We make fixed fire-fighting equipment and sell it through dealers, who fit it on the roofs of plants and warehouses.
They ask for a motorized water monitor that is aimed from a control room and comes complete with its riser, wall support and electrical connection box.

1. We expect to sell 150 a year. It is a premium product: it must work after months of standing idle, and that comes before price.
2. The building's water main ends at roof level in a DN100 PN16 flange, 220 mm across with eight 18 mm holes on 180 mm. The monitor's inlet, with the same flange, must stand 1,000 mm above that face. A wall 846 mm from the riser's centre may take fixings.
3. Working pressure is up to 16 bar, and each unit is tested at 24 bar. At 7 bar the jet must deliver at least 1,500 l/min and reach 50 m.
4. The operator must be able to change from jet to a fog of at least 110 degrees within 10 seconds.
5. It must turn through at least 300 degrees, and from 50 degrees below the horizontal to 60 above, at 6 degrees a second or more, with the water on at 16 bar.
6. It must stay where it is aimed when the power fails.
7. One person must then be able to aim it by hand, and the control room must not be able to start a motor meanwhile.
8. The control room needs the position of both movements. The supply is 400 V three-phase, with 24 V for control, and 800 W at most.
9. It stands outdoors all year and must meet IP66.
10. The moving head must stay within 600 mm of the riser's axis. The complete delivery may weigh 130 kg.
11. Dealers must be able to set the travel limits on the roof, and to buy bearings and seals from ordinary stockists.
12. We have a general machine shop with gear cutting, sheet metal work, welding and painting. Regular suppliers do castings, forgings, mouldings, extrusions, heat treatment and plating.

The designer's answer:

**What the water does to the structure**

At 16 bar water leaves at √(2 × 1,600,000 / 1,000) = 56.6 m/s. I size the outlet as a ring gap of 6.5 mm round a 67 mm mouth, 1,368 mm². With a flow coefficient of 0.65 that passes 50.3 l/s, and the reaction is 50.3 × 56.6 = 2,850 N. That is the full fog flow taken as a straight jet, so it is on the safe side.

Pressure also pulls the swivels apart. The pan seals run in an 83 mm bore, so the lift is 1.6 × 5,411 mm² = 8.7 kN, and half as much again on test.

**Keeping the jet near the pan axis**

A symmetrical head with two water arms balances itself, but needs more castings and a second large elevation seal. I choose one arm on one side of a central column. If it ran straight forward from its hub, the jet would pass 148 mm beside the pan axis and load it with 2,850 × 0.148 = 422 N·m, more than the drive gives. The arm therefore swings in until the jet is 40 mm off the axis: 114 N·m. In elevation the jet's line crosses the axis, so it adds no torque.

A 35 mm stainless shaft runs from the arm's hub through the water to the far side of the column. It ties the elevation swivel against 1.6 × (5,411 − 958) = 7.1 kN, which is 54 MPa in its 13 mm thread relief, before the nut's preload. The two elevation bearings sit either side of the jet's line. The price is a quarter of the trunnion's 72 mm waterway.

**Swivels that may stand idle for months**

Ball races can rust where they stand still for months. I use PTFE-lined bushes on hard-anodised aluminium and stainless steel, with PTFE thrust washers. The pan bushes are 70 mm apart between centres. With the jet 277 mm above the inlet, the upper one takes 8.8 kN, or 8,800 / (85 × 20) = 5.2 MPa. O-rings seal the water, and a face ring keeps dust out of each swivel.

**Turning, and holding without power**

Spur gears would need a brake that works after months in the weather. A single-start worm with a lead angle of 4.5 degrees locks itself while friction stays above about 0.074. Both swivels have a bronze wheel with 52 teeth of module 2.5, and the same hardened 42CrMo4 worm at 81 mm centres. The wheels are throated, so they touch the worm along a line.

A 0.18 kW motor at 880 rpm gives 1.95 N·m. Through 14:1 at 68 % and 52:1 at 35 %, that makes 338 N·m and 7.2 degrees a second. I estimate the pan's need at 285 N·m running: 114 from the jet, the rest friction. Breaking away may take 352, which relies on the motor's extra starting torque. Elevation needs an estimated 85.

**One actuator, used twice**

A bought valve actuator would fit the same ISO 5210 F07 face. Its torque switches stop the motor, but do not protect the gears from a person on the handwheel. My actuator has a slip clutch that both drives pass through. It is set to 24 N·m for the pan and 16.5 for elevation, or 435 and 300 N·m at the swivels, where steel pins stop the travel.

The handwheel is pushed in 9 mm against a spring. After 2.5 mm a switch drops the motor's contactors; only after 3.5 mm does the shaft's blade reach the motor worm. The pan then takes 285 / (728 × 0.35 × 0.68) = 1.6 N·m, or 23 N at the 70 mm crank. It also takes two turns per degree.

A 66:1 counter turns two cams and a potentiometer, for the travel switches and the 4 to 20 mA position signal.

**Jet and fog from one nozzle**

Swapping tips is no use by remote control. A sleeve slides 25 mm over the nozzle body: forward it gathers the water into a jet, back it frees the fog, and its flare opens to 130 degrees. A bought 24 V linear actuator moves it at 4 mm/s, so a full change takes 6.3 s. The fixed baffle sees 1.6 × 3,632 mm² = 5.8 kN, carried by a stainless stem at 86 MPa in its 9.3 mm neck and by a three-web spider.

**Castings for 150 a year**

Die-casting tools would not pay at this volume, and milling hollow bodies from solid wastes most of the block. Bodies, arm and actuator housings are sand cast in A356, with 1.5 degrees of draft and 1.5 to 2.5 mm on most machined faces. Bronze castings would weigh about three times as much. The arm's 7 mm wall sees 1.6 × 74 / (2 × 7) = 8.5 MPa. Flat covers, the actuators' flanges and the shafts are turned or milled; sheet parts are laser cut. Motors, rolling bearings, bushes, O-rings, switches and glands are bought.

**Riser, wall and cables**

At the wall bracket the jet bends the 114.3 × 5 mm riser with 2,850 × 657 / 45,000 = 42 MPa. A channel reaches to the wall, and two struts brace it sideways. The connection box hangs on the riser. In its left side sits a rotary switch that takes a padlock when off. It opens the coil circuits of both actuators' contactors and the nozzle drive's supply, so it carries only 24 V. The panel reports the lock when both coil circuits are dead at once, as a forgotten one would leave the monitor dead in a fire. Before repairs the motor breakers in the panel are switched off too.

Pan travel is limited, so slip rings for 400 V are not needed. Five cables pass through a guide behind the elevation actuator and hang in a loop that pays out as the head turns.

**Building and servicing it**

Riser and bracket go up first, then the spigot, pan housing, wheel and ring. A throated wheel cannot slide past its worm, so each worm is screwed in after its wheel. Column, arm, actuators and nozzle follow. Once the cables are freed, four screws release the column and bare the pan's water seals. The elevation shaft's seal is slower: actuator, worm and wheel must come out first.

**Check against the brief**

- Volume: met; the processes suit 150 a year. Price: not costed. Starting after months idle: not shown; breakaway must be measured on a head that has stood that long.
- Flanges, inlet height and wall distance: met as given.
- Pressure: to be tested at 24 bar. Before that, the column's flat 9 mm walls, which bend and see more than the arm's, must be worked out for it, and so must shaft and stem with their preload.
- Jet: about 1,750 l/min at 7 bar by estimate; flow and reach to be tested. The gap passes 2,000 with 7 bar at the nozzle, but the losses before it are still to be calculated.
- Fog: 130 degrees by geometry, to be tested. Change-over: 6.3 s at the drive's rated speed, to be tested with the water on.
- Travel: met, 340 degrees, and 55 below to 70 above.
- Speed: 7.2 degrees a second by ratio. Starting the pan at 16 bar is to be tested, as breakaway exceeds the motor's rating. It takes at least 1.95 × 352 / 338 = 2.03 N·m; the maker must confirm that starting torque, or a stronger motor goes in.
- Holding without power: to be tested under a pulsing jet.
- Hand aiming: met, but 90 degrees takes 182 turns. Lock-out: met by the switch on the connection box, which must be locked off before anyone aims by hand. A handwheel held in stops only its own motor, and the control room could still start the other two.
- Position signals: met. Power: 360 W at the motor shafts and 82 W at 24 V leave 358 W for motor losses; to be measured.
- IP66: to be tested. Frost: open. The waterway has no drain in the model yet; the riser needs one, unless the buyer's main empties itself.
- Swept radius: met, 541 mm with the sleeve forward.
- Mass: 103 to 117 kg by estimate; to be weighed.
- Limits: met; the cams are set through the actuator's neck. Spares: met for rolling bearings and O-rings, which are catalogue sizes. The swivel bushes, 20 and 25 mm long, are shorter than the usual stock; they must be cut from longer ones or redrawn. Gaskets of odd thickness would come only from us, so the covers' are of 1.5 mm sheet and the flange's of 2 mm. Dealers get drawings of these and of the thrust washers, so that a seal stockist can cut the gaskets and turn the washers to thickness; raw sheet varies too much for the washers' 0.2 mm of play.

The pan wheel is the part I watch most. Its contact pressure is about 415 MPa by estimate against the jet, and 450 at rated torque, on worm flanks that are polished rather than ground. The bronze's grade, and its limit, must be settled before release.

design.py (build123d, millimetres) builds the pieces and their assembly, and ends with product, the parts list, where each made piece names the folder of its shop programs. Its other words: bodies: what moves as one, the first standing still; joins: how the copies of a body hold; joints: a tree, each at 0 in the pose drawn; couples: gears, screws, belts and cables; followers: pushed along until they touch; springs: their two ends; cables: drawn only; order: each copy with the way it comes from, and how far; show: about six seconds of the product at work; stands: false if it is held, hung or bolted down; mounted: what a wall, door or bench holds; yearly: how many are made in a year; spec: the ratings, loads, sizes and flows of such a product; drives: what moves each axis; tools: tool points with their payload. Part 1 of 5:

FILE: design.py
"""Motorized fire water monitor: pan, elevation and jet/fog sleeve, on its riser and wall bracket."""
import math
from collections import namedtuple
from functools import cache

from build123d import *

X, Y, Z = Vector(1, 0, 0), Vector(0, 1, 0), Vector(0, 0, 1)
PITCH = {2.5: 0.45, 3: 0.5, 4: 0.7, 5: 0.8, 6: 1, 8: 1.25, 10: 1.5, 12: 1.75, 16: 2}
CLEAR = {3: 3.4, 4: 4.5, 5: 5.5, 6: 6.6, 8: 9, 10: 11, 12: 13.5, 16: 18}
DRAFT = 1.5  # of the sand castings
STOCK = 2.5  # on their machined faces
EASE = 0.5  # lead-in chamfers
EDGE_BREAK = 0.3  # of milled edges that a hand meets
LEAD_IN, LEAD_IN_ANGLE = 2.5, 20  # of a bore that an O-ring enters: its mouth is wider than the ring stands in its groove
TIGHT, SLIDING, PRESSED = 0.012, 0.015, 0.09  # of a rolling bearing's inner ring, of its outer ring, and of a tube or stator
RUNNING, FLOAT = 0.12, 0.2  # a swivel's play: across, before anodising, and at each thrust washer
ANODISED = 0.04  # what the hard coat adds to a diameter: wet fits allow for it, and threads, key seats, pin holes and bush seats are masked
END_PLAY, SHIM = 0.3, (28, 39.9, 0.5)  # behind the second ball bearing of a shaft; the shim is picked to set the taper bearings
LAND = 0.7  # clearance beside a moving O-ring, so that only the bushes touch
THIN, THICK = 3.04, 6.35  # stock sheet and plate
CORD, GROOVE_W, GROOVE_DEEP = 3, 4.15, 2.5  # O-rings on shafts and pilots
FACE_GROOVE_W = 3.969  # for O-rings in a face
GASKET_T, GASKET_GAP = 1.5, 1.2  # cover gaskets of stock sheet, free and squeezed


# ---------------------------------------------------------------- ways to write sizes down
Holes = namedtuple("Holes", "points along d depth kind thread pitch head sink", defaults=("clear", 0, 0, 0, 0))
Gearing = namedtuple("Gearing", "module teeth helix centres face length backlash starts rim hollow", defaults=[1, 0, 0])
Keyway = namedtuple("Keyway", "width height length middle turns", defaults=[(0,)])


def clear(points, along, size, depth, head=0, sink=0):
    """Through holes for screws of that size, with a counterbore of diameter head."""
    return Holes(points, along, CLEAR[size], depth, head=head, sink=sink)


def tapped(points, along, size, thread, through=False, pitch=None):
    """Tapped holes; blind ones are drilled three pitches deeper than the thread."""
    pitch = pitch or PITCH[size]
    return Holes(points, along, size, thread + (0 if through else 3 * pitch), "tapped through" if through else "tapped", thread, pitch)


def seat(point, along, d, depth):
    """A bored seat with a flat floor and a lead-in."""
    return Holes([point], along, d, depth, "seat")


def seal_seat(point, along, d, depth, lead_in=LEAD_IN):
    """A bored seat that an O-ring enters."""
    return Holes([point], along, d, depth, "seal", head=mouth_of(d, lead_in), sink=lead_in)


def mouth_of(d, lead_in=LEAD_IN):
    return round(d + 2 * lead_in * math.tan(math.radians(LEAD_IN_ANGLE)), 2)


def polar(r, angle):
    return r * math.cos(math.radians(angle)), r * math.sin(math.radians(angle))


def circle_of(r, count, z, first=45, plane=Plane.XY):
    return [plane.from_local_coords((*polar(r, first + 360 * k / count), z)) for k in range(count)]


def corners(a, b, z, plane=Plane.XY):
    return [plane.from_local_coords((i * a, j * b, z)) for i, j in ((1, 1), (-1, 1), (-1, -1), (1, -1))]


def steps(z, *lengths):
    """One side of a turned piece as (r, z), from z on: each length is (diameter, end) or (diameter, diameter at its end, end)."""
    line = []
    for *ds, end in lengths:
        line += [p for p in ((ds[0] / 2, z), (ds[-1] / 2, end)) if not line or p != line[-1]]
        z = end
    return line


def eased(outside, inside=None, by=EASE):
    """The closed section of a turned piece, with a chamfer on each square edge."""
    line = outside + (inside or [(0, outside[0][1]), (0, outside[-1][1])])[::-1]
    section = []
    for a, p, b in zip(line[-1:] + line, line, line[1:] + line[:1]):
        u, v = Vector(*p) - Vector(*a), Vector(*b) - Vector(*p)
        if p[0] and u.normalized().cross(v.normalized()).Z > 0.99 and min(u.length, v.length) > 1.5 * by:
            section += [(round(q.X, 3), round(q.Y, 3)) for q in (Vector(*p) - u.normalized() * by, Vector(*p) + v.normalized() * by)]
        else:
            section.append(p)
    return section


def wheel_d(g):
    return g.module * g.teeth / math.cos(math.radians(g.helix))


def worm_d(g):
    return 2 * g.centres - wheel_d(g)


def tooth_pitch(g):
    return round(math.pi * wheel_d(g) / g.teeth, 3)


def lead(g):
    return g.starts * tooth_pitch(g)


def ratio(g):
    return g.teeth / g.starts


def wheel_tip(g):
    return round(wheel_d(g) + 2 * g.module, 2)


def throat_r(g):
    """Radius of the hollow in a throated wheel's rim."""
    return g.centres - wheel_tip(g) / 2


def hob_at(g, z):
    """How much further out the hob cuts, z from the middle of a throated wheel, and the backlash that it leaves at that depth."""
    worm_r, hob_r = worm_d(g) / 2, worm_d(g) / 2 + 1.25 * g.module
    rise = hob_r - math.sqrt(hob_r ** 2 - z ** 2)
    return rise, g.backlash - 2 * (math.hypot(worm_r - rise, z) - worm_r) * math.tan(math.radians(20))


def worm_tip(g):
    return round(worm_d(g) + 2 * g.module, 2)


def worm_root(g):
    return round(worm_d(g) - 2.5 * g.module, 2)


def worm_floor(g):
    """Width of the thread's groove at its root."""
    return round(tooth_pitch(g) / 2 + g.backlash / 2 - 2.5 * g.module * math.tan(math.radians(20)), 2)


# ---------------------------------------------------------------- axes; heights count from the inlet face
INLET_Z = 1000  # above the roof
TILT_X, TILT_Z, JET_Y = -22, 277, -40
ELEVATION = 16.5
PAN_RANGE, TILT_RANGE, SLEEVE_RANGE = (-170, 170), (-55 - ELEVATION, 70 - ELEVATION), (-10, 15)
# The power wheels are throated: over the width of the hollow, tips, roots and flanks wrap the worm and bear on it along a line.
# That gives 415 MPa in the pan against the jet at 16 bar and 450 at its rated torque, and 310 in its actuator
# Their worms are induction hardened to 55 HRC; seats and tips are ground, and the flanks are polished for want of a thread grinder
MAIN = Gearing(2.5, 52, 4.5, 81, 20, 44, 0.25, rim=138, hollow=15.5)  # both swivels; it locks itself
DRIVE = Gearing(2, 28, 8.4, 42, 14, 28, 0.2, starts=2, rim=62.5, hollow=12)  # in the actuators
COUNTER = Gearing(0.5, 66, 1, 30.8, 5, 9, 0.1)  # turns the cams
PAN_WORM_Z, TILT_WORM_Y = 89, 80
TILT_WORM_X = TILT_X + MAIN.centres
TILT_AXIS = Plane((TILT_X, 0, TILT_Z), X, Y)
PAN_WORM = Plane((0, -MAIN.centres, PAN_WORM_Z), Y, X)
TILT_WORM = Plane((TILT_WORM_X, TILT_WORM_Y, TILT_Z), -X, Z)

# ---------------------------------------------------------------- pan swivel
FLANGE_D, FLANGE_T, FLANGE_PCD, FLANGE_GASKET_T, FLANGE_GAP = 220, 24, 180, 2, 1.6  # EN 1092 DN100 PN16, flat face; the gasket is of stock sheet
FLANGE_HOLES = clear(circle_of(FLANGE_PCD / 2, 8, 0, 22.5), Z, 16, FLANGE_T)
WATERWAY, JOURNAL, LOW_JOURNAL, WHEEL_SEAT, RING_THREAD = 72, 85, 95, 91, 90
BUSH, LOW_BUSH, BUSH_PROUD = (JOURNAL, 90, 20), (LOW_JOURNAL, 100, 25), 4  # wrapped, lined with PTFE (bore, outside, length); the upper one centres the column
SEAL_BORE = 83  # of the water rings, which stand 84 across and so pass through the bushes free
DUST_RING, DUST_GAP = 97, 2.5  # a face ring outside each swivel's bushes: its inside, and its height as squeezed
THRUST_T = 4  # washers of filled PTFE
HOUSING_R, HOUSING_Z0, HOUSING_Z1 = 81, 47, 124
GEAR_ROOM_R, GEAR_MOUTH_R = 71.5, 68.5  # as cored, round either wheel and where the pan cover's seat is cut
WHEEL_Z0, WHEEL_Z1 = PAN_WORM_Z - MAIN.face / 2, PAN_WORM_Z + MAIN.face / 2
RING_Z1, SPIGOT_Z1 = 116, 164
FLOOR_Z = WHEEL_Z0 - THRUST_T - FLOAT
SPIGOT = eased(steps(0, (FLANGE_D, FLANGE_T), (114, 104, 32), (104, HOUSING_Z0 - DUST_GAP), (DUST_RING, HOUSING_Z0 - 1), (DUST_RING, LOW_JOURNAL - RUNNING, HOUSING_Z0),
                     (LOW_JOURNAL - RUNNING, WHEEL_Z0), (WHEEL_SEAT - 0.1, WHEEL_Z1 - 0.5), (RING_THREAD - 3, WHEEL_Z1 + 3), (RING_THREAD, RING_Z1 - 1), (JOURNAL - RUNNING, 141),
                     (JOURNAL - RUNNING, SEAL_BORE - LAND, 144), (SEAL_BORE - LAND, SPIGOT_Z1)), steps(0, (100, WATERWAY, 30), (WATERWAY, SPIGOT_Z1)))
SPIGOT_GROOVES = [(SEAL_BORE, 150), (SEAL_BORE, 158)]  # two water rings
PAN_KEY = Keyway(8, 7, 28, PAN_WORM_Z, (0, 90, 180, 270))  # DIN 6885 form B, as long as the wheel is wide; a deeper key would cut the water's wall
PAN_PIN_D, PAN_STOP_R, PIN_DEEP = 18, 67, 20  # the stop pins' noses meet 1.4 degrees past the travel
PIN_OVER, PIN_HOLE_UNDER = 0.015, 0.03  # a pin, and the hole that it is pressed into
PAN_PIN = eased(steps(-PIN_DEEP, (PAN_PIN_D + PIN_OVER, 4.5), (14, 10, 7), (10, 15.5)))
SPIGOT_PIN = Holes([Vector(0, PAN_STOP_R, FLANGE_T)], -Z, PAN_PIN_D - PIN_HOLE_UNDER, PIN_DEEP, "reamed flat")
LOW_WASHER = eased(steps(0, (118, THRUST_T)), steps(0, (LOW_JOURNAL + 0.6, THRUST_T)))  # it takes the water's lift, 8.7 kN at 16 bar
THRUST_WASHER = eased(steps(0, (104, THRUST_T)), steps(0, (JOURNAL + 0.6, THRUST_T)))
PAN_WHEEL = eased(steps(WHEEL_Z0, (MAIN.rim, WHEEL_Z1)), steps(WHEEL_Z0, (WHEEL_SEAT, WHEEL_Z1)))
RING = eased(steps(WHEEL_Z1, (122, RING_Z1)), steps(WHEEL_Z1, (RING_THREAD, RING_Z1)))  # M90 x 2
RING_LOCKS = tapped(circle_of(55.5, 2, RING_Z1), -Z, 5, RING_Z1 - WHEEL_Z1, through=True)
FRAME_Y, CHEEKS, WORM_TUBE_R, CAP_FACE, ADAPTER_FACE = -110, ((-52, -36), (22, 60)), 25, -57, 54
WORM_BEARING, WORM_BEARING_AT = (17, 40, 13.25), 34  # taper roller bearing 30203
WORM_SEAT_END = WORM_BEARING_AT + WORM_BEARING[2]
CIRCLIP_T, CIRCLIP_D, CIRCLIP_SLOT = 1.75, 42.5, 1.85  # DIN 472 for a 40 bore: it keeps the worm in mesh while its actuator is off
CIRCLIP_END = WORM_SEAT_END + SHIM[2] + CIRCLIP_T
COVER_SCREWS, LUG_R = [(-44, -101), (34, -101), (62, 62), (-62, 62)], 10
COVER_R, COVER_Z0, COVER_Z1, COVER_PILOT, COVER_FRONT = 84, RING_Z1 + THRUST_T + FLOAT, 138, 142, (-55, 48, -113)
COVER_SCALLOP = (208, 6.5, 70)  # room for the arm at its lower stop: direction, depth, radius
STUD_R, FACED_TO = 28, -55.5
HOUSING_SEATS = [seat(Vector(0, 0, FLOOR_Z), -Z, *LOW_BUSH[1:]), seat(Vector(0, 0, HOUSING_Z1), -Z, COVER_PILOT, 8)]
HOUSING_LIP = seat(Vector(0, 0, HOUSING_Z0), Z, LOW_JOURNAL + 1, 4)  # the bush stands on it
HOUSING_WORM_SEAT = seat(PAN_WORM.from_local_coords((0, 0, ADAPTER_FACE)), -X, WORM_BEARING[1], ADAPTER_FACE + WORM_SEAT_END)
HOUSING_TOP_HOLES = tapped([Vector(x, y, HOUSING_Z1) for x, y in COVER_SCREWS], -Z, 8, 18)
HOUSING_STUDS = tapped(circle_of(STUD_R, 2, ADAPTER_FACE, 90, PAN_WORM), -X, 8, 16)
HOUSING_CAP_HOLE = tapped([PAN_WORM.from_local_coords((0, 0, CAP_FACE))], X, 30, -CAP_FACE - WORM_SEAT_END, through=True, pitch=1.5)
HOUSING_PIN = Holes([Vector(0, -PAN_STOP_R, HOUSING_Z0)], Z, PAN_PIN_D - PIN_HOLE_UNDER, PIN_DEEP, "reamed flat")
HOUSING_DRAIN = Holes([Vector(0, 63.5, HOUSING_Z0)], Z, 4, 25)  # lets out spent grease, and water if a ring leaks
NIPPLE_PAD = Plane((28, FRAME_Y - 1.5, PAN_WORM_Z + 11), X, -Y)
HOUSING_NIPPLE = tapped([NIPPLE_PAD.origin], Y, 6, 17, through=True)
CHEEK_HOLE = tapped([Vector(34, FRAME_Y - 0.1, 55)], Y, 4, 8)
COVER_SEAT = seat(Vector(0, 0, COVER_Z0), Z, BUSH[1], COVER_Z1 - COVER_Z0)
COVER_HOLES = clear([Vector(x, y, COVER_Z1) for x, y in COVER_SCREWS], -Z, 8, COVER_Z1 - HOUSING_Z1, 15, 5)
FOOT_SCREW_R = 61
COVER_FOOT_HOLES = clear(circle_of(FOOT_SCREW_R, 6, COVER_Z0, 0), Z, 8, COVER_Z1 - COVER_Z0, 15, 8.5)
WORM_CAP = eased(steps(-77, (44, 50, -74), (50, CAP_FACE), (27.5, CAP_FACE + 3), (30, CAP_FACE + 8)))  # M30 x 1.5
WORM_STUB, WORM_END = 14, 120
WORM = eased(steps(-WORM_SEAT_END + 1, (17 + TIGHT, -WORM_BEARING_AT), (23, -MAIN.length / 2), (worm_tip(MAIN), MAIN.length / 2), (23, WORM_BEARING_AT),
                   (17 + TIGHT, WORM_SEAT_END - 1), (16, 84), (WORM_STUB - 0.03, WORM_END)))
WORM_KEY = Keyway(5, 5, 20, 108)  # DIN 6885
F07_R, F07_PILOT = 35, 55  # ISO 5210 F07: four M8 on 70
PAN_FACE, ADAPTER_FOOT, ADAPTER_RIM = 86, 62, 78
PAN_ADAPTER = eased(steps(CIRCLIP_END + END_PLAY, (39.95, ADAPTER_FACE), (76, ADAPTER_FOOT), (38, ADAPTER_RIM), (88, PAN_FACE)),
                    steps(CIRCLIP_END + END_PLAY, (33, ADAPTER_FACE - 2), (22, PAN_FACE - 4), (F07_PILOT + 0.05, PAN_FACE)))
ADAPTER_OVAL = (22, 9)  # radii of its foot, at the middle and round the studs
ADAPTER_STUD_HOLES = clear(circle_of(STUD_R, 2, ADAPTER_FACE, 90), Z, 8, ADAPTER_FOOT - ADAPTER_FACE)
ADAPTER_F07 = clear(circle_of(F07_R, 4, ADAPTER_RIM), Z, 8, PAN_FACE - ADAPTER_RIM)

# ---------------------------------------------------------------- column and elevation swivel; parted at x = TILT_X
COLUMN_WALL, COLUMN_R, BARREL_R, CASE_R = 9, 60, 56, 77  # wall and gear case
COLUMN_ROWS = [(COVER_Z1 - 6, 78), (162, 75), (170, COLUMN_R), (TILT_Z, COLUMN_R)]  # z, radius
HEAD_ROWS = [(-50, -56, 56, 234, 322), (TILT_X, -59.5, 62, 197, 338), (48, -58, 60.5, 200, 336.5), (90, -57, 59.5, 232, 335.5)]  # x, y0, y1, z0, z1
BARREL_FACE, CASE_FLOOR, CASE_FACE, PAD_Z, WATER_Y = -72, 62, 136, 356, (-38, 49)
PAD_ROWS = [(TILT_X, 18, CASE_FACE + 6, 336, PAD_Z + 5), (119, 21.5, CASE_FACE + 2, 339.5, PAD_Z + 1.5)]
PAD_WEB = [(TILT_X, 19, 72, 332, 346), (86, 22, 56, 334.5, 343)]
CASE_BOSS_R, WORM_FOOT_Z = 56, 218
FRONT_BOSS = (-68, 192, 28, 34)  # its face, height, width and length
SHAFT_D, SHAFT_JOURNAL, SHAFT_SEAT = 34.925, 35, 30
SMALL_BUSH = (SHAFT_JOURNAL, 39, 16, 47, 2)  # bore, outside, length, flange, its thickness
TILT_STOP_R, TILT_STOP_ANGLE, TILT_PIN_D, TILT_PIN_DEEP, TILT_PIN_L = 42, 180, 16, 25, 40  # the stop pin, on the nozzle's side
STOP_SLOT = (19.05, 14)  # in the wheel, width and depth: its ends meet the pin 2 degrees past the travel
STOP_SLOT_ENDS = [TILT_STOP_ANGLE + 90 - ELEVATION - end for end in TILT_RANGE[::-1]]
COLUMN_FOOT_SEATS = [seat(Vector(0, 0, COVER_Z1), Z, BUSH[1] + 0.1, BUSH_PROUD + 0.5),
                     seal_seat(Vector(0, 0, COVER_Z1 + BUSH_PROUD + 0.5), Z, SEAL_BORE + ANODISED, 31)]
COLUMN_FOOT_HOLES = tapped(circle_of(FOOT_SCREW_R, 6, COVER_Z1, 0), Z, 8, 18)
COLUMN_BARREL_SEATS = [seat(TILT_AXIS.from_local_coords((0, 0, BARREL_FACE)), Y, *BUSH[1:]),
                       seal_seat(TILT_AXIS.from_local_coords((0, 0, BARREL_FACE + BUSH[2])), Y, SEAL_BORE + ANODISED, 15.5)]
DUST_GROOVE = (DUST_RING, FACE_GROOVE_W, DUST_GAP - FLOAT)  # in the barrel's face, under the thrust washer: inside diameter, width, depth
COLUMN_SHAFT_SEATS = [seat(TILT_AXIS.from_local_coords((0, 0, CASE_FLOOR)), -Y, SMALL_BUSH[1], 14.5),
                      seat(TILT_AXIS.from_local_coords((0, 0, CASE_FLOOR - 14.5)), -Y, SHAFT_JOURNAL + 0.05, 19)]
COLUMN_MOUTH = seat(TILT_AXIS.from_local_coords((0, 0, CASE_FACE)), -Y, 141, 14)
CASE_MOUTH_R = COLUMN_MOUTH.d / 2 - 3  # as cored: with this stock the rim is fed from the pad
COLUMN_PIN = Holes([TILT_AXIS.from_local_coords((*polar(TILT_STOP_R, TILT_STOP_ANGLE), CASE_FLOOR))], -Y, TILT_PIN_D - PIN_HOLE_UNDER, TILT_PIN_DEEP, "reamed flat")
COLUMN_DRAIN = Holes([Vector(TILT_X, 118, TILT_Z - CASE_R)], Z, 4, 9)  # of the gear case
GEAR_COVER_R, GEAR_COVER_T = 73.5, 5
COLUMN_COVER_HOLES = tapped(circle_of(GEAR_COVER_R, 4, CASE_FACE, 45, TILT_AXIS), -Y, 3, 8)
COLUMN_WORM_SEAT = seat(Vector(TILT_WORM_X, TILT_WORM_Y, PAD_Z), -Z, WORM_BEARING[1] + SLIDING + ANODISED, PAD_Z - TILT_Z + WORM_SEAT_END)
COLUMN_WORM_RELIEF = Holes([Vector(TILT_WORM_X, TILT_WORM_Y, TILT_Z - WORM_SEAT_END)], -Z, 33, 1.5, "flat")
WORM_PLUG = (30, 1.5, 12, 17, 7)  # DIN 906 (thread, pitch, length, socket, its depth): it shuts the way for the anvil under the worm
COLUMN_PLUG_HOLE = tapped([Vector(TILT_WORM_X, TILT_WORM_Y, WORM_FOOT_Z - 1)], Z, WORM_PLUG[0], 11.5, through=True, pitch=WORM_PLUG[1])
PLATE_W, PLATE_T, PLATE_STUD = 120, 16, 47
COLUMN_STUDS = tapped(corners(PLATE_STUD, PLATE_STUD, PAD_Z - TILT_Z, TILT_WORM), -Z, 6, 11)
PLATE_SEATS = [seat(Vector(0, 0, 0), Z, WORM_BEARING[1], 5), seat(Vector(0, 0, PLATE_T), -Z, F07_PILOT + 0.05, 4)]
PLATE_HOLES = [Holes([Vector(0, 0, 0)], Z, 22, PLATE_T), clear(corners(PLATE_STUD, PLATE_STUD, 0), Z, 6, PLATE_T), clear(circle_of(F07_R, 4, 0), Z, 8, PLATE_T, 15, 9)]
PLATE_EDGE_HOLES = tapped([Vector(PLATE_W / 2, y, PLATE_T / 2) for y in (6, 30)], -X, 6, 12)
SPACER_END = PAD_Z - TILT_Z + PLATE_SEATS[0].depth - END_PLAY
SPACER = eased(steps(CIRCLIP_END, (39.95, SPACER_END)), steps(CIRCLIP_END, (33, SPACER_END)))  # it stands on the circlip and centres the plate
GEAR_COVER = eased(steps(CASE_FACE - 3, (140.9, CASE_FACE), (2 * CASE_R + 2, CASE_FACE + GEAR_COVER_T)))
GEAR_COVER_HOLES = [clear(circle_of(GEAR_COVER_R, 4, CASE_FACE + GEAR_COVER_T), -Z, 3, GEAR_COVER_T),
                    tapped([Vector(50, 0, CASE_FACE + GEAR_COVER_T)], -Z, 6, GEAR_COVER_T + 3, through=True)]
HUB_R, HUB_FACE, HUB_BACK, HUB_WALL, BOSS_END, TRUNNION_DEEP = 50, -200, BARREL_FACE - THRUST_T - FLOAT, 17, -154, 20
WHEEL_HUB, WHEEL_HUB_D = (CASE_FLOOR + SMALL_BUSH[4] + FLOAT, 102), 54
HUB_CAP_D, HUB_CAP_FLOOR = 48, HUB_FACE + 10  # it lies flush in the hub and shuts the keyways
HUB_CAP = eased(steps(HUB_FACE, (HUB_CAP_D - 0.06, HUB_CAP_FLOOR)), steps(HUB_FACE, (16.5, HUB_CAP_FLOOR)), 0.3)
HUB_CAP_GROOVES = [(HUB_CAP_D, HUB_FACE + 5)]
TRUNNION = eased(steps(HUB_BACK - TRUNNION_DEEP, (JOURNAL + PRESSED, HUB_BACK - 1), (JOURNAL - RUNNING, BARREL_FACE + BUSH[2] - 1.5),
                       (JOURNAL - RUNNING, SEAL_BORE - LAND, BARREL_FACE + BUSH[2] + 1.5), (SEAL_BORE - LAND, WATER_Y[0])),
                 steps(HUB_BACK - TRUNNION_DEEP, (WATERWAY, WATER_Y[0])))
TRUNNION_GROOVES = [(JOURNAL, HUB_BACK - 11), (SEAL_BORE, WATER_Y[0] - 6)]  # in the arm, and in the column
SHAFT = eased(steps(HUB_FACE - 18, (16, HUB_CAP_FLOOR - 2), (13, HUB_CAP_FLOOR + 1), (SHAFT_SEAT - 0.03, BOSS_END), (SHAFT_D, 22), (SHAFT_D, SHAFT_JOURNAL - LAND, 23.5),
                    (SHAFT_JOURNAL - LAND, 47), (SHAFT_JOURNAL - LAND, SHAFT_D, 48.5), (SHAFT_D, WHEEL_HUB[0]),
                    (SHAFT_SEAT - 0.03, WHEEL_HUB[1] - 1), (13, WHEEL_HUB[1] + 2), (16, WHEEL_HUB[1] + 29)))  # M16 at both ends
SHAFT_GROOVES = [(SHAFT_JOURNAL, 39)]
SHAFT_KEYS = [Keyway(8, 7, 32, middle, (0, 180)) for middle in (-171.5, 82.5)]  # DIN 6885
TILT_WHEEL_Y0, TILT_WHEEL_Y1 = TILT_WORM_Y - MAIN.face / 2, TILT_WORM_Y + MAIN.face / 2
TILT_WHEEL = eased(steps(WHEEL_HUB[0], (110, TILT_WHEEL_Y0), (MAIN.rim, TILT_WHEEL_Y1), (WHEEL_HUB_D, WHEEL_HUB[1])),
                   steps(WHEEL_HUB[0], (SHAFT_SEAT, WHEEL_HUB[1])))
TILT_WHEEL_HOLES = Holes([Vector(*polar(40.5, STOP_SLOT_ENDS[1] + 50 + 45 * k), WHEEL_HUB[0]) for k in range(4)], Z, 24, TILT_WHEEL_Y1 - WHEEL_HUB[0])

# ---------------------------------------------------------------- outlet arm: the jet runs along -x; parted at z = 0
ARM_R, ARM_WALL, ARM_BEND = 44, 7, 95
ARM_LINE = [(0, -148), (-80, -122), (-190, JET_Y), (-256, JET_Y)]
OUTLET, SQUARE_W, SQUARE_T, SQUARE_R, SQUARE_BOLT = 247, 118, 18, 14, 45
OUTLET_FACE = Plane((-OUTLET, JET_Y, 0), Z, -X)
SPOT_D, SPOT_AT, SPOT_W = 80, 88, 4  # nut seats, cut from behind by a disc cutter
RIB_T, RIB_L = 8, 46
HUB_AXIS = Plane((0, 0, 0), X, Y)
TAB_SCREW, TAB_T, TAB_EYE = 28, 4.76, (18, 61)
TAB_OUTLINE = [(37, 17), (37, 52), (18, 77), (-18, 77), (-37, 52), (-37, 17)]
ARM_SEAT = seal_seat(Vector(0, HUB_BACK, 0), -Y, JOURNAL + ANODISED, TRUNNION_DEEP)
SHOULDER_GAP = (32, 44, 2)  # the trunnion's shoulder is cored away where the waterway leaves the hub: width, radius, height over the seat's floor
ARM_SHAFT_SEAT = seat(Vector(0, BOSS_END, 0), -Y, SHAFT_SEAT + ANODISED, BOSS_END - HUB_FACE)
NUT_SEAL, LARGE_WASHER = (16.7, 24, 1.5), (17, 45, 6)  # bonded seal and hardened DIN 6340 washer, both M16
ARM_RECESS = seal_seat(Vector(0, HUB_FACE, 0), Y, HUB_CAP_D + ANODISED, HUB_CAP_FLOOR - HUB_FACE, 2)
ARM_TAB_HOLES = tapped(corners(TAB_SCREW, TAB_SCREW, HUB_FACE, HUB_AXIS), Y, 6, 9)
ARM_BOLT_HOLES = clear(corners(SQUARE_BOLT, SQUARE_BOLT, 0, OUTLET_FACE), X, 10, SQUARE_T)

# ---------------------------------------------------------------- nozzle: z along the jet from the elevation axis, x up
NOZZLE_D, NOZZLE_BORE, BARREL_START, NOZZLE_TIP = 80, 64, 343, 475
BAND_T, BAND_PLAY, BANDS_AT = 1.55, 0.06, (372, 459)  # the sleeve slides on two PTFE guide bands; the play is that of the anodised pieces
BAND_OUTSIDE = NOZZLE_D - BAND_PLAY - ANODISED
BAND = (BAND_OUTSIDE - 2 * BAND_T, BAND_OUTSIDE, 9.5)  # inside, outside, width
NOZZLE_BARREL = steps(BARREL_START, *[length for z in BANDS_AT for length in ((NOZZLE_D - LAND, z), (BAND[0], z + BAND[2] + FLOAT))],
                      (NOZZLE_D - LAND, NOZZLE_TIP - 2), (NOZZLE_D - LAND, NOZZLE_D - 2, NOZZLE_TIP))
NOZZLE_MOUTH = 67  # the water breaks away at its edge and clears the lip beyond
NOZZLE_LIP = [(NOZZLE_MOUTH / 2, NOZZLE_TIP - 12), (NOZZLE_MOUTH / 2, NOZZLE_TIP - 3), (38, NOZZLE_TIP)]
NOZZLE_GROOVES = [(NOZZLE_D, 436)]
POST, UNDER_BOSS = (315, 340, 68, 18), (295, 324, -51, 14)  # from, to, height, half width
SPIDER_D, SPIDER_T, SPIDER_HUB, SPIDER_RIM, SPIDER_WEB = 78, 14, 13, 32, 11  # it holds the baffle against 5.8 kN
SPIDER_WINDOWS, SPIDER_CORNER = 3, 4.5
SPIDER = eased(steps(0, (SPIDER_D, SPIDER_T)), steps(0, (13, SPIDER_T)), 0.3)
NOZZLE_SEAT = seat(Vector(0, 0, OUTLET), Z, SPIDER_D + 0.5, SPIDER_T)
FACE_GROOVE = (88, FACE_GROOVE_W, 2.4)  # inside diameter, width, depth
NOZZLE_BOLT_HOLES = clear(corners(SQUARE_BOLT, SQUARE_BOLT, OUTLET), Z, 10, SQUARE_T)
NOZZLE_POST_HOLES = tapped([Vector(POST[2], y, 327) for y in (-10, 10)], -X, 5, 12)
STEM_D, STEM_START, STEM_END = 17.462, OUTLET + SPIDER_T, NOZZLE_TIP - 20
STEM = eased(steps(OUTLET - 18, (12, STEM_START - 3.5), (9.3, STEM_START), (STEM_D, STEM_END), (9.3, STEM_END + 3.5), (12, STEM_END + 17)))  # M12
BAFFLE_RIM = NOZZLE_TIP + 3.5  # a gap of 6.5 from the mouth's edge passes 2000 l/min at 7 bar
BAFFLE = eased(steps(STEM_END, (18, 26, 467), (26, 44, BAFFLE_RIM), (68, 483), (68, 56, 485)))  # its flat face throws a fog of 130 degrees
BAFFLE_HOLE = tapped([Vector(0, 0, STEM_END)], Z, 12, 19.7)
SLEEVE_D, SLEEVE_START, SLEEVE_END, BUMPER_SEAT, BUMPER_START = 92, 355, 490, 108, 414
SLEEVE_BORE, SLEEVE_STEP = NOZZLE_D + ANODISED, (88, 3)  # the step at its rear: diameter, length
BEAD, BEAD_DEEP = (476, 483), 1  # the bumper's bead lies in a groove
SLEEVE = eased(steps(SLEEVE_START, (SLEEVE_STEP[0], SLEEVE_START + SLEEVE_STEP[1]), (SLEEVE_D, 389), (104, 409), (113, BUMPER_START), (BUMPER_SEAT, BEAD[0]),
                     (BUMPER_SEAT - 2 * BEAD_DEEP, BEAD[1]), (BUMPER_SEAT, SLEEVE_END)),
               steps(SLEEVE_START, (mouth_of(SLEEVE_BORE), SLEEVE_BORE, SLEEVE_START + LEAD_IN), (SLEEVE_BORE, NOZZLE_TIP - SLEEVE_RANGE[0]),
                     (SLEEVE_BORE, NOZZLE_D + 21.4, SLEEVE_END)))  # drawn back, its flare opens 130 degrees from the tip
LUG_FLAT, LUG_FOOT, LUG_NECK, LUG_W, ROD_X, EYE_Z = 51, 65.5, (62.5, 70), 24, 92, 453
SLEEVE_HOLES = tapped([Vector(LUG_FLAT, y, 394) for y in (-6, 6)], -X, 5, 6.8)
LUG_OUTLINE = [(SLEEVE_D / 2, 372), (LUG_FOOT, 378), (LUG_FOOT, 401), (LUG_NECK[1], 405.5), (LUG_NECK[1], EYE_Z - 6), (ROD_X + 7, EYE_Z - 6), (ROD_X + 7, EYE_Z + 6),
               (LUG_NECK[0], EYE_Z + 6), (LUG_NECK[0], 408.5), (LUG_FLAT, 408.5), (LUG_FLAT, 387), (SLEEVE_D / 2, 380)]  # its heel stands on the sleeve
LUG_HOLES = [clear([Vector(LUG_FOOT, p.Y, p.Z) for p in SLEEVE_HOLES.points], -X, 5, LUG_FOOT - LUG_FLAT), Holes([Vector(ROD_X, -LUG_W / 2, EYE_Z)], Y, 6.1, LUG_W)]
BUMPER_PARTING, BUMPER_END, BUMPER_R, FLUTES, FOG_TEETH = 468, 492, BUMPER_SEAT / 2 - 1.2, 12, 32
BUMPER = [(BUMPER_R, BUMPER_START), (58, BUMPER_START), (59.5, 418), (62, BUMPER_PARTING), (61.5, 480), (59.5, 488), (56.5, BUMPER_END),
          (BUMPER_R, SLEEVE_END), (BUMPER_R, BEAD[1]), (BUMPER_R - BEAD_DEEP, BEAD[1] - BEAD_DEEP),
          (BUMPER_R - BEAD_DEEP, BEAD[0] + BEAD_DEEP), (BUMPER_R, BEAD[0])]

# ---------------------------------------------------------------- valve actuator: z along its output, x toward the switch room, y toward the handwheel
MOTOR_AXIS = Plane((DRIVE.centres, 0, 78), -X, Y)
CAM_AXIS = Plane((0, -COUNTER.centres, 104), Y, X)
ROOM = Plane((0, 0, 85), Y, X)
NECK = Plane((146, 0, 192), X, Z)
ACT_WALL, ACT_R, ACT_Z0, NOSE_R, NOSE_Z, ROOM_HALF, ROOM_CORNER, ROOM_FACE = 6, 57, 22, 30, 160, 55, 26, 217
MOTOR_FACE, HAND_FACE, MOTOR_TUBE_R, HAND_TUBE_R, EAR_AT, EAR_R = -92, 88, 52, 45, 61, 8
PILOT, HAND_PILOT, BASE_SCREW_R, HAND_SCREW, ROOM_SCREW, DECK_SCREW, PLUG_SCREW_R, SOCKET_SCREW = 85, 58, 49.5, 26, 42, 41, 58, 38
CORNER_BOSS, INNER_RIB = (6.5, 11), (5, 5.5)  # radii round the screw and in the wall; the ribs for deck and socket plate are slim, so that the wall feeds them
NAME_PAD = Plane((160, 61, 79), Z, Y)
NAME_W, NAME_L, NAME_T, NAME_SCREW = 52, 54, 0.76, (21, 22)
PAD_SCREWS = [NAME_PAD.from_local_coords((side * NAME_SCREW[0], -39, 0)) for side in (-1, 1)]  # for a second plate
SLEEVE_BEARING, NOSE_BEARING, MOTOR_BEARING, TAIL_BEARING = (25, 47, 12), (25, 37, 7), (17, 35, 10), (12, 32, 10)  # 6005, 6805, 6003, 6201
SLEEVE_BEARING_Z, NOSE_BEARING_Z, MOTOR_BEARING_AT, TAIL_BEARING_AT = 10, 143, -69, -242
SHAFT_SEAL, SHAFT_SEAL_Z, CORE_PLUG = (25, 40, 7), 2.5, (20, 5)  # they shut the actuator toward its output
# Two cast walls shut the gear case off from switch room and motor; it holds 0.8 l of fluid grease, NLGI 00
ROOM_WALL, MOTOR_WALL = (61, 67), (-59, -49.5)
MOTOR_NOSE, CAM_PILOT, CAM_PILOT_END, CAM_BOSS_FACE = 44, 35, 70.5, 96  # the bores through them
HAND_SWITCH = Plane((69, 35, MOTOR_AXIS.origin.Z), Y, X)
FILL_BOSS, EARTH_BOSS = Plane((-17, 60, 76), X, Y), Plane((116, -60, 85), X, -Y)
MOTOR_LEAD_AT, MOTOR_LEAD_OUT = polar(34, 200), (30, 240)  # its socket in the wall; radius and angle of its grommet in the motor plate
# Between them 400 of lead lie coiled twice round the plate's nose (radius and z, every 45 degrees). The coil draws out along the shaft,
# so the plug is put in and pulled by hand while the motor stands well clear of the open bore
MOTOR_LEAD_COIL = [(30, -72), (31, -72), (33, -74), (36, -76), *[(38, -77)] * 4, (38, -74), (38, -70), *[(36, -66)] * 3, (35, -67), (34, -68)]
ACT_BASE = [seal_seat(Vector(0, 0, ACT_Z0), Z, PILOT, 12.5), tapped(circle_of(BASE_SCREW_R, 4, ACT_Z0, 0), Z, 6, 14)]
ACT_NOSE = [seal_seat(Vector(0, 0, NOSE_Z), -Z, NOSE_BEARING[1] + SLIDING, 24), tapped(circle_of(24.5, 3, NOSE_Z, 0), -Z, 4, 9)]
ACT_NECK = [tapped(circle_of(PLUG_SCREW_R, 4, 0, 45, NECK), -Z, 5, 12), tapped(circle_of(SOCKET_SCREW, 2, 0, 0, NECK), -Z, 4, 9)]
ACT_MOTOR = [seal_seat(MOTOR_AXIS.from_local_coords((0, 0, MOTOR_FACE)), Y, PILOT, MOTOR_WALL[0] - MOTOR_FACE), tapped(circle_of(EAR_AT, 4, MOTOR_FACE, 45, MOTOR_AXIS), Y, 6, 14)]
ACT_MOTOR_WALL = [seal_seat(MOTOR_AXIS.from_local_coords((0, 0, MOTOR_WALL[0])), Y, MOTOR_NOSE, MOTOR_WALL[1] - MOTOR_WALL[0] + 1),
                  tapped([MOTOR_AXIS.from_local_coords((*MOTOR_LEAD_AT, MOTOR_WALL[0]))], Y, 12, MOTOR_WALL[1] - MOTOR_WALL[0], through=True, pitch=1)]
ACT_ROOM_WALL = [Holes([CAM_AXIS.offset(CAM_BOSS_FACE).origin], -X, CAM_PILOT, CAM_BOSS_FACE - CAM_PILOT_END + EASE, "bored"),
                 Holes([CAM_AXIS.offset(CAM_PILOT_END).origin], -X, CAM_PILOT - 0.5, CAM_PILOT_END - ROOM_WALL[0] + 1, "flat"),
                 Holes([HAND_SWITCH.offset(STOCK).origin], -X, 26, STOCK, "flat"),
                 tapped([HAND_SWITCH.origin], -X, 16, HAND_SWITCH.origin.X - ROOM_WALL[0], through=True, pitch=1.5)]
ACT_FILL = [Holes([FILL_BOSS.offset(1.5).origin], -Y, 22, 1.5, "flat"), tapped([FILL_BOSS.origin], -Y, 12, 15, through=True, pitch=1.5)]
ACT_EARTH = tapped([EARTH_BOSS.origin], Y, 4, 6)
ACT_HAND = [seal_seat(MOTOR_AXIS.from_local_coords((0, 0, HAND_FACE)), -Y, HAND_PILOT, 24), tapped(corners(HAND_SCREW, HAND_SCREW, HAND_FACE, MOTOR_AXIS), -Y, 6, 12),
            tapped(corners(*NAME_SCREW, 0, NAME_PAD) + PAD_SCREWS, -Y, 3, 6)]
ACT_ROOM = [tapped(corners(ROOM_SCREW, ROOM_SCREW, ROOM_FACE, ROOM), -X, 5, 11), tapped(circle_of(DECK_SCREW, 2, ROOM_FACE, 90, ROOM), -X, 4, 9)]
OUTPUT_FLANGE = eased(steps(-3, (F07_PILOT - 0.05, 0), (90, 3), (90, 113, 11), (113, ACT_Z0), (PILOT - 0.06, ACT_Z0 + 10)),
                      steps(-3, (36, SHAFT_SEAL_Z), (SHAFT_SEAL[1], SLEEVE_BEARING_Z), (SLEEVE_BEARING[1] + SLIDING, ACT_Z0 + 10)))
OUTPUT_GROOVES = [(PILOT, ACT_Z0 + 5)]
OUTPUT_HOLES = [tapped(circle_of(F07_R, 4, 0), Z, 8, 15), clear(circle_of(BASE_SCREW_R, 4, 0, 0), Z, 6, ACT_Z0, 11, 14)]
DRIVE_Z0, DRIVE_Z1 = MOTOR_AXIS.origin.Z - DRIVE.face / 2, MOTOR_AXIS.origin.Z + DRIVE.face / 2
KEYED_BORE = (2, 38)
# Slip clutch, for motor and handwheel alike: two disc springs, rim to rim, clamp the loose wheel between the sleeve's flange and a keyed ring.
# The nut is set on the bench, in grease, so that the pan's slips at 24 N m and the elevation's at 16.5. At a friction of 0.08 that takes 7.3 and 5 kN,
# as drawn; the springs go to 15 kN, which is enough for 0.04
CLUTCH_SEAT, CLUTCH_FACE, CLUTCH_THREAD, PRESSURE_Z = 31, 50, 30, DRIVE_Z0 - 12
DISC_SPRING, DISCS_FITTED = (CLUTCH_SEAT, 63, 3.5), (4.42, 4.58)  # DIN 2093 A63, 4.9 high when free; in the pan and in the elevation
CLUTCH_NUT, CLUTCH_THREAD_Z, CLUTCH_SEAT_Z = (44, 10.7), (37.5, 49), 51.5  # the nut's diameter and height; it can go up to the seat
CLUTCH_KEY = Keyway(5, 5, 10, PRESSURE_Z + 6)  # DIN 6885
DRIVE_WHEEL = eased(steps(DRIVE_Z0, (DRIVE.rim, DRIVE_Z1)), steps(DRIVE_Z0, (CLUTCH_SEAT, DRIVE_Z1)))
PRESSURE_RING = eased(steps(PRESSURE_Z, (CLUTCH_FACE, DRIVE_Z0)), steps(PRESSURE_Z, (CLUTCH_SEAT, DRIVE_Z0)))
COUNTER_RAMP = 3  # the fine worm's ends are coned to below its root, so that the thread runs out blunt
COUNTER_ENDS = [CAM_AXIS.origin.Z + side * (COUNTER.length / 2 + 1) for side in (-1, 1)]
DRIVE_SLEEVE = eased(steps(KEYED_BORE[0], (25 + TIGHT, ACT_Z0), (28, CLUTCH_THREAD_Z[0]), (CLUTCH_THREAD, CLUTCH_THREAD_Z[1]), (27.7, CLUTCH_SEAT_Z),
                           (CLUTCH_SEAT - 0.05, DRIVE_Z1), (CLUTCH_FACE, DRIVE_Z1 + 2), (CLUTCH_FACE, CLUTCH_SEAT, DRIVE_Z1 + 6), (26, COUNTER_ENDS[0]),
                           (26, worm_tip(COUNTER), COUNTER_ENDS[0] + COUNTER_RAMP), (worm_tip(COUNTER), COUNTER_ENDS[1] - COUNTER_RAMP), (worm_tip(COUNTER), 26, COUNTER_ENDS[1]),
                           (26, NOSE_BEARING_Z - 6), (28, NOSE_BEARING_Z), (25 + TIGHT, NOSE_BEARING_Z + 7)),
                     steps(KEYED_BORE[0], (WORM_STUB, KEYED_BORE[1] - 1.1), (WORM_STUB, 20, KEYED_BORE[1]), (20, NOSE_BEARING_Z + 7)), 0.3)
NOSE_SPIGOT, NOSE_RECESS = NOSE_BEARING_Z + NOSE_BEARING[2] + END_PLAY, NOSE_Z - 8
NOSE_CAP = eased(steps(NOSE_SPIGOT, (NOSE_BEARING[1] - 0.06, NOSE_Z), (2 * NOSE_R, NOSE_Z + 5)), steps(NOSE_SPIGOT, (31, NOSE_RECESS), (0, NOSE_Z + 5)))
NOSE_GROOVES = [(NOSE_BEARING[1], NOSE_Z - 4.5)]
NOSE_HOLES = clear(circle_of(24.5, 3, NOSE_Z + 5, 0), -Z, 4, 5)
# The can is the motor's own housing: a bought stator is shrunk into it, and the rotor is pressed on the shaft that carries the worm
CAN_FACE, CAN_END, STACK = -100, -258, (-223, -127)
STATOR_D, STATOR_BORE, AIR_GAP, ROTOR_SEAT, WINDING = 90, 55, 0.3, 20, (59, 80, 18)  # the winding's ends: inside, outside, length
MOTOR_SEAL, MOTOR_SEAL_AT, MOTOR_STUB, MOTOR_WORM_ENDS = (17, 30, 7), -57, (14, -2), (-34, 20)  # the stub's diameter and end
MOTOR_SHAFT = eased(steps(TAIL_BEARING_AT, (12.01, TAIL_BEARING_AT + 10), (17, STACK[0] - 1), (ROTOR_SEAT + 0.04, STACK[1]), (22, MOTOR_BEARING_AT),
                          (17 + TIGHT, MOTOR_WORM_ENDS[0]), (MOTOR_STUB[0] - 0.02, MOTOR_STUB[1])))
MOTOR_WORM = eased(steps(MOTOR_WORM_ENDS[0], (22, -DRIVE.length / 2), (worm_tip(DRIVE), DRIVE.length / 2), (22, MOTOR_WORM_ENDS[1])))
MOTOR_WORM_BORE = Holes([Vector(0, 0, MOTOR_WORM_ENDS[0])], Z, MOTOR_STUB[0], MOTOR_STUB[1] - MOTOR_WORM_ENDS[0] + 1, "reamed")
WORM_PIN, DOG_SLOT = (4, 20), (6.35, 6)  # spring pin ISO 8752; width and depth of the slot for the hand shaft
WORM_PIN_HOLE = Holes([Vector(11, 0, -24)], -X, WORM_PIN[0], 22)
CAN_PILOT, PLATE_DISH = 96, (76, MOTOR_FACE + 4)
MOTOR_PLATE = eased(steps(CAN_FACE - 7, (CAN_PILOT - 0.04, CAN_FACE), (2 * (EAR_AT + EAR_R), MOTOR_FACE), (PILOT - 0.1, MOTOR_FACE + 11), (MOTOR_NOSE - 0.04, MOTOR_WALL[1])),
                    steps(CAN_FACE - 7, PLATE_DISH, (MOTOR_BEARING[1] + SLIDING, MOTOR_BEARING_AT + 10), (27, MOTOR_SEAL_AT), (MOTOR_SEAL[1], MOTOR_WALL[1])))
MOTOR_PLATE_GROOVES = [(CAN_PILOT, CAN_FACE - 3.4), (PILOT, MOTOR_FACE + 7), (MOTOR_NOSE, MOTOR_WALL[0] + 5)]
MOTOR_PLATE_HOLES = [clear(circle_of(EAR_AT, 4, MOTOR_FACE), -Z, 6, 8), Holes([Vector(*polar(*MOTOR_LEAD_OUT), MOTOR_FACE + 11)], -Z, 8, 7, head=13, sink=7 - THIN)]
CAN_R, CAN_EAR_T, CAN_END_T = (55, 52), 10, 11
CAN_SEATS = [seal_seat(Vector(0, 0, CAN_FACE), -Z, CAN_PILOT, 24, 1.8), seat(Vector(0, 0, CAN_FACE - 24), -Z, STATOR_D - PRESSED, CAN_FACE - 24 - STACK[0]),
             seat(Vector(0, 0, TAIL_BEARING_AT + 10), -Z, TAIL_BEARING[1] + SLIDING, 10 + END_PLAY)]
CAN_HOLES = [Holes([Vector(0, 0, TAIL_BEARING_AT - END_PLAY)], -Z, 26, 1.5, "flat"), clear(circle_of(EAR_AT, 4, CAN_FACE), -Z, 6, CAN_EAR_T)]
CAN_NAME_HOLES = tapped(corners(*NAME_SCREW, CAN_END), Z, 3, 6)
# Held in, the hand shaft's blade enters the motor worm. Its collar holds a switch shut while it is out: after 2.5 of the 9 that switch has dropped
# the contactors, and only after 3.5 does the blade reach the worm. Let go, a spring throws it out, and the panel has the axis again
HAND_D, HAND_BARREL, HAND_COLLAR, HAND_SHOULDER, BOSS_FACE, HAND_HUB, HAND_PUSH = 14, 20, (24, 30, 35.5), 92, 156, (165, 197), 9
HAND_BUSH, HAND_START, SPRING_COLLAR = (HAND_D, 16, 15), 61, (30, HAND_SHOULDER - 3)  # the spring's seat on the shaft: diameter, face

SPRING_WIRE, SPRING_D, SPRING_COILS, SPRING_FREE, SPRING_FITTED = 2, 29.5, 5, 46, SPRING_COLLAR[1] - HAND_START  # 24 N out and 36 N in
HAND_FLANGE = eased(steps(HAND_START, (HAND_PILOT - 0.06, HAND_FACE), (86, HAND_FACE + 10), (52, 34, BOSS_FACE)),
                    steps(HAND_START, (SPRING_COLLAR[0] + 0.5, HAND_SHOULDER), (HAND_BUSH[1], HAND_SHOULDER + HAND_BUSH[2]), (HAND_D, BOSS_FACE - HAND_BUSH[2]),
                          (HAND_BUSH[1], BOSS_FACE)))
HAND_FLANGE_GROOVES = [(HAND_PILOT, HAND_FACE - 6)]
HAND_FLANGE_HOLES = clear(corners(HAND_SCREW, HAND_SCREW, HAND_FACE), Z, 6, 10)
SPRING_PLATE = (HAND_COLLAR[0] + 0.5, 54)  # inside, outside; it passes over the switch's collar
SPRING_PLATE_HOLES = tapped(circle_of(21.5, 2, HAND_START, 90), Z, 4, 9)
DOG_T, DOG_Z = 6, MOTOR_WORM_ENDS[1] + 3.5  # the blade
HAND_SEAT, HAND_SEAT_END, HAND_JOURNAL_END = 12, HAND_HUB[1] - 0.5, HAND_SHOULDER + HAND_BUSH[2] + HAND_PUSH
HAND_SHAFT = eased(steps(DOG_Z, (18, HAND_COLLAR[1]), HAND_COLLAR[::2], (HAND_COLLAR[0], HAND_BARREL, HAND_COLLAR[2] + 3), (HAND_BARREL, SPRING_COLLAR[1]),
                         (SPRING_COLLAR[0], HAND_SHOULDER), (HAND_D - 0.04, HAND_JOURNAL_END), (HAND_D - 0.04, HAND_D - LAND, HAND_JOURNAL_END + 1),
                         (HAND_D - LAND, 140), (HAND_D - LAND, HAND_D - 0.04, 141), (HAND_D - 0.04, HAND_HUB[0]),
                         (HAND_SEAT - 0.03, HAND_SEAT_END), (6.2, HAND_SEAT_END + 2.5), (8, HAND_SEAT_END + 12)))  # M8
HAND_GROOVES = [(HAND_D, 126)]
HAND_KEY = Keyway(4, 4, 20, sum(HAND_HUB) / 2)  # DIN 6885
HANDWHEEL_R, RIM_W, RIM_T, SPOKE_W, GRIP_AT, HANDWHEEL_TURN = 80, 18, 16, 38, 70, -14
HANDWHEEL_HOLES = [Holes([Vector(0, 0, HAND_HUB[1])], -Z, HAND_SEAT, HAND_HUB[1] - HAND_HUB[0], "reamed through"), tapped([Vector(GRIP_AT, 0, HAND_HUB[1])], -Z, 6, RIM_T, through=True)]
GRIP_L, GRIP_PIN = 65, 60
GRIP = eased(steps(0.3, (15, 6), (15, 22, 40), (22, GRIP_L - 4), (22, 18, GRIP_L)), steps(0.3, (8.2, GRIP_PIN - 0.3), (14, GRIP_L)))
HAND_WASHER = (8.4, 30, 1.5)
BUTTON_Z = HAND_HUB[1] + HAND_WASHER[2]
BUTTON = eased(steps(BUTTON_Z, (25, BUTTON_Z + 6), (23, BUTTON_Z + 17), (23, 19, BUTTON_Z + 19)))
BUTTON_HOLE = tapped([Vector(0, 0, BUTTON_Z)], Z, 8, 12)
SWITCH_COVER_H, SWITCH_COVER_RIM = 24, 7
SWITCH_COVER_HOLES = clear(corners(ROOM_SCREW, ROOM_SCREW, 0), Z, 5, SWITCH_COVER_RIM)
SWITCH_COVER_MOUTH = seat(Vector(0, 0, 0), Z, 98, 4)
PLUG_R, PLUG_H, PLUG_RIM, PLUG_EAR_R, GLAND_FACE = 52, 101, 9, 6.5, -56
PLUG_SPOT = (40, 72.8, 4)  # screw seats, cut from behind by a disc cutter (diameter, radius, width)
ENTRIES = {"blind": (-31, 81, 20, 18), "power": (26, 73, 25, 24), "signal": (-22, 46, 20, 18)}  # x, z, thread, radius of its boss
PLUG_HOLES = clear(circle_of(PLUG_SCREW_R, 4, 0), Z, 5, PLUG_RIM)
PLUG_MOUTH = seat(Vector(0, 0, 0), Z, 95, 4)
PLUG_ENTRIES = [tapped([Vector(x, GLAND_FACE, z)], Y, m, 11, through=True, pitch=1.5) for x, z, m, _ in ENTRIES.values()]
# The cam tube's pilot in the wall sets the counter's mesh; the cams lie under the neck and are set through it
PARTITION_X, PARTITION_R, DECK_R, POST_D, CAM_SHAFT_D = 112, 48, 47, 9.525, 6.35
CAM_AT = (CAM_AXIS.origin.Y, CAM_AXIS.origin.Z - ROOM.origin.Z)
POSTS = [(28, 28), (28, -28), (-28, -28)]
POST_L = ROOM_FACE - PARTITION_X - THIN
POST_SECTION = eased(steps(0, (POST_D, POST_L)))
POST_HOLES = [tapped([Vector(0, 0, 0)], Z, 4, 9), tapped([Vector(0, 0, POST_L)], -Z, 4, 9)]
SPACER_H = 6  # under switches and board
CAM_R, CAM_LIFT, CAM_W, CAM_Z = 10, 2.4, 9, (PARTITION_X + SPACER_H + 5.1, PARTITION_X + SPACER_H + 14.2)
CAM_RAMP, CAM_TRIP = (10, 40), 26  # degrees from the lobe's middle: the ramp's top and foot, and where the switch opens
CAM_BORE = Holes([Vector(0, 0, CAM_W)], -Z, CAM_SHAFT_D, CAM_W, "reamed through")
CAM_SCREWS = (90 + CAM_TRIP, 90 - CAM_TRIP)  # for the low end and for the high one: the screw in use looks up the neck as its switch opens
CAM_HOLES = [tapped([Vector(*polar(CAM_R, a), CAM_W / 2)], Vector(*polar(-1, a)), 3, 7.3, through=True) for a in CAM_SCREWS]
SWITCH = (27.8, 15.9, 10.3)  # V3 microswitch
SWITCH_HOLES, PLUNGER_AT, PLUNGER_FREE = [(-11.1, 5.15), (11.1, -5.15)], 6.3, 10.75
SWITCH_AT = Location((CAM_AT[0] + CAM_R + 0.2 + PLUNGER_FREE, CAM_AT[1] - PLUNGER_AT, 0), (0, 0, 90))
HEATER_AT, HEATER_HOLES = (2, -22), [(-5.65, 6.2), (5.65, -6.2)]
PARTITION_HOLES = [tapped([(SWITCH_AT * Pos(x, y)).position for x, y in SWITCH_HOLES], Z, 3, THIN, through=True),
                   tapped([Vector(HEATER_AT[0] + x, HEATER_AT[1] + y, 0) for x, y in HEATER_HOLES], Z, 2.5, THIN, through=True)]
BOARD, BOARD_SCREW = (44, 62, 1.6), (17.5, 26.5)
BOARD_PLUGS = [(0, -24, 2.5), (-16, 5, 2)]  # x, y, pitch: JST XH for the 24 V loop, JST PH for the 5 V potentiometer, so that neither lead fits the other socket
DECK_HOLES = tapped(corners(*BOARD_SCREW, 0), Z, 3, THIN, through=True)
DECK_WIRE_HOLE = (-33, -5, 8)
CAM_SHAFT, CAM_FLAT = (-COUNTER.face / 2, 196), (0.5, 6.35)  # the flat under the wheel's set screw: depth, length
CAM_LEAD_IN = 1.5  # a cone at either end; the shaft goes in from the wheel's side, so it pushes its O-ring home and the flat never passes it
CAM_SHAFT_TIP = mouth_of(CAM_SHAFT_D, -CAM_LEAD_IN)
CAM_SHAFT_SECTION = eased(steps(CAM_SHAFT[0], (CAM_SHAFT_TIP, CAM_SHAFT_D, CAM_SHAFT[0] + CAM_LEAD_IN), (CAM_SHAFT_D, CAM_SHAFT[1] - CAM_LEAD_IN),
                                (CAM_SHAFT_D, CAM_SHAFT_TIP, CAM_SHAFT[1])))
COUNTER_WHEEL = eased(steps(-COUNTER.face / 2, (wheel_tip(COUNTER), COUNTER.face / 2), (15, 12)), steps(-COUNTER.face / 2, (CAM_SHAFT_D, 12)), 0.3)
COUNTER_HOLE = tapped([Vector(7.5, 0, 7.5)], -X, 3, 4.8, through=True)
CAM_RING, CAM_RING_SEAT, CAM_TUBE_BORE, CAM_TUBE_ENDS = (6, 1.5), (8.5, 2.2), CAM_SHAFT_D + 0.03, (12.1, CAM_Z[0] - 0.1)  # an O-ring behind the wheel seals the shaft
CAM_BEARING_END = 76  # from here on the tube is clear of the shaft
CAM_TUBE = eased(steps(CAM_TUBE_ENDS[0], (15, CAM_PILOT_END), (CAM_PILOT - 0.03, CAM_PILOT_END + 3), (16, CAM_BOSS_FACE - 10), (CAM_PILOT - 0.03, CAM_BOSS_FACE), (18, PARTITION_X),
                       (12, PARTITION_X + 1.5), (9.5, PARTITION_X + 4), (12, CAM_TUBE_ENDS[1])),
                 steps(CAM_TUBE_ENDS[0], (CAM_RING_SEAT[0], CAM_TUBE_ENDS[0] + CAM_RING_SEAT[1]), (CAM_TUBE_BORE, CAM_BEARING_END), (CLEAR[6], CAM_TUBE_ENDS[1])), 0.3)  # M12
CAM_TUBE_GROOVES = [(CAM_PILOT, CAM_BOSS_FACE - 5)]
COUPLING = eased(steps(186, (15, 208)), steps(186, (CAM_SHAFT_D, 208)), 0.3)
COUPLING_HOLES = tapped([Vector(7.5, 0, z) for z in (191, 203)], -X, 3, 4.8, through=True)
SOCKET_R, SOCKET_HALF, SOCKET_SLOT, STRIP_Y, STRIP_SCREW = 45, 26, (34, 10), 16, 24
SOCKET_HOLES = tapped(corners(STRIP_SCREW, STRIP_Y, 0), Z, 2.5, THIN, through=True)
EARTH_HOLE = clear([Vector(27, 0, THIN)], -Z, 4, THIN)

# ---------------------------------------------------------------- cable bracket, behind the elevation actuator
BRACKET_T, BRACKET_X, BRACKET_Y, BRACKET_Z, BRACKET_R = 4.76, (TILT_WORM_X + PLATE_W / 2, 228), 62, (262, 372), 42
BRACKET_BEND = 7  # inside radius
BRACKET_EAR, BRACKET_WING = (60, 30), (36, 58)  # length and height of its two flanges
GUIDE_D, GUIDE_BORE, GUIDE_Z = 52, 41, (262, 322)  # the bundle fills it, and hangs by a tie on its rim
GUIDE_AT = (BRACKET_X[1] + GUIDE_D / 2, 42)
GUIDE = eased(steps(GUIDE_Z[0], (GUIDE_D, GUIDE_Z[1])),
              steps(GUIDE_Z[0], (GUIDE_BORE + 6, GUIDE_BORE, GUIDE_Z[0] + 5), (GUIDE_BORE, GUIDE_Z[1])))
GUIDE_INSERT = (5, 6, 5)  # brass, set in hot: thread, outside, length
GUIDE_HOLES = Holes([Vector(-GUIDE_D / 2, 0, z) for z in (276, 306)], X, GUIDE_INSERT[1], 6.5)
CLIP = Plane((194, BRACKET_Y + BRACKET_T, 353), X, Y)

# ---------------------------------------------------------------- riser and wall bracket: y runs toward the wall
SITE_TURN, RISER_D, RISER_WALL, WALL_Y = 20, 114.3, 5, 846
RISER_Z = (-INLET_Z + 6, -FLANGE_GAP - 6)
CHANNEL, CHANNEL_Z, CHANNEL_END = (101.6, 50.8, 6.35), -380, -85
CHANNEL_X = -RISER_D / 2 - CHANNEL[1] / 2
U_ROD, U_LEG, U_THREAD = 10, 84, 30
U_R = RISER_D / 2 + U_ROD / 2
CLEAT, CLEAT_Y, CLEAT_BOLTS, STRUT_Z = (200, 100), 255, [(-75, -20), (75, 25)], -402
CLEAT_SPACER = (15.875, 2.4, CHANNEL[1] - CHANNEL[2])  # diameter, wall, length: it fills the channel under each bolt
CHANNEL_HOLES = clear([Vector(0, y, -z) for y, z in [(-U_R, 0), (U_R, 0)] + [(CLEAT_Y + y, z) for y, z in CLEAT_BOLTS]], X, 10, CHANNEL[2])
STRUT_W, STRUT_WALL, STRUT_ANGLE = 38.1, 3, 35
STRUT_L = (WALL_Y - THICK - CLEAT_Y) / math.sin(math.radians(STRUT_ANGLE))
STRUT_REACH = CHANNEL[1] / 2 + THICK + STRUT_L * math.cos(math.radians(STRUT_ANGLE))
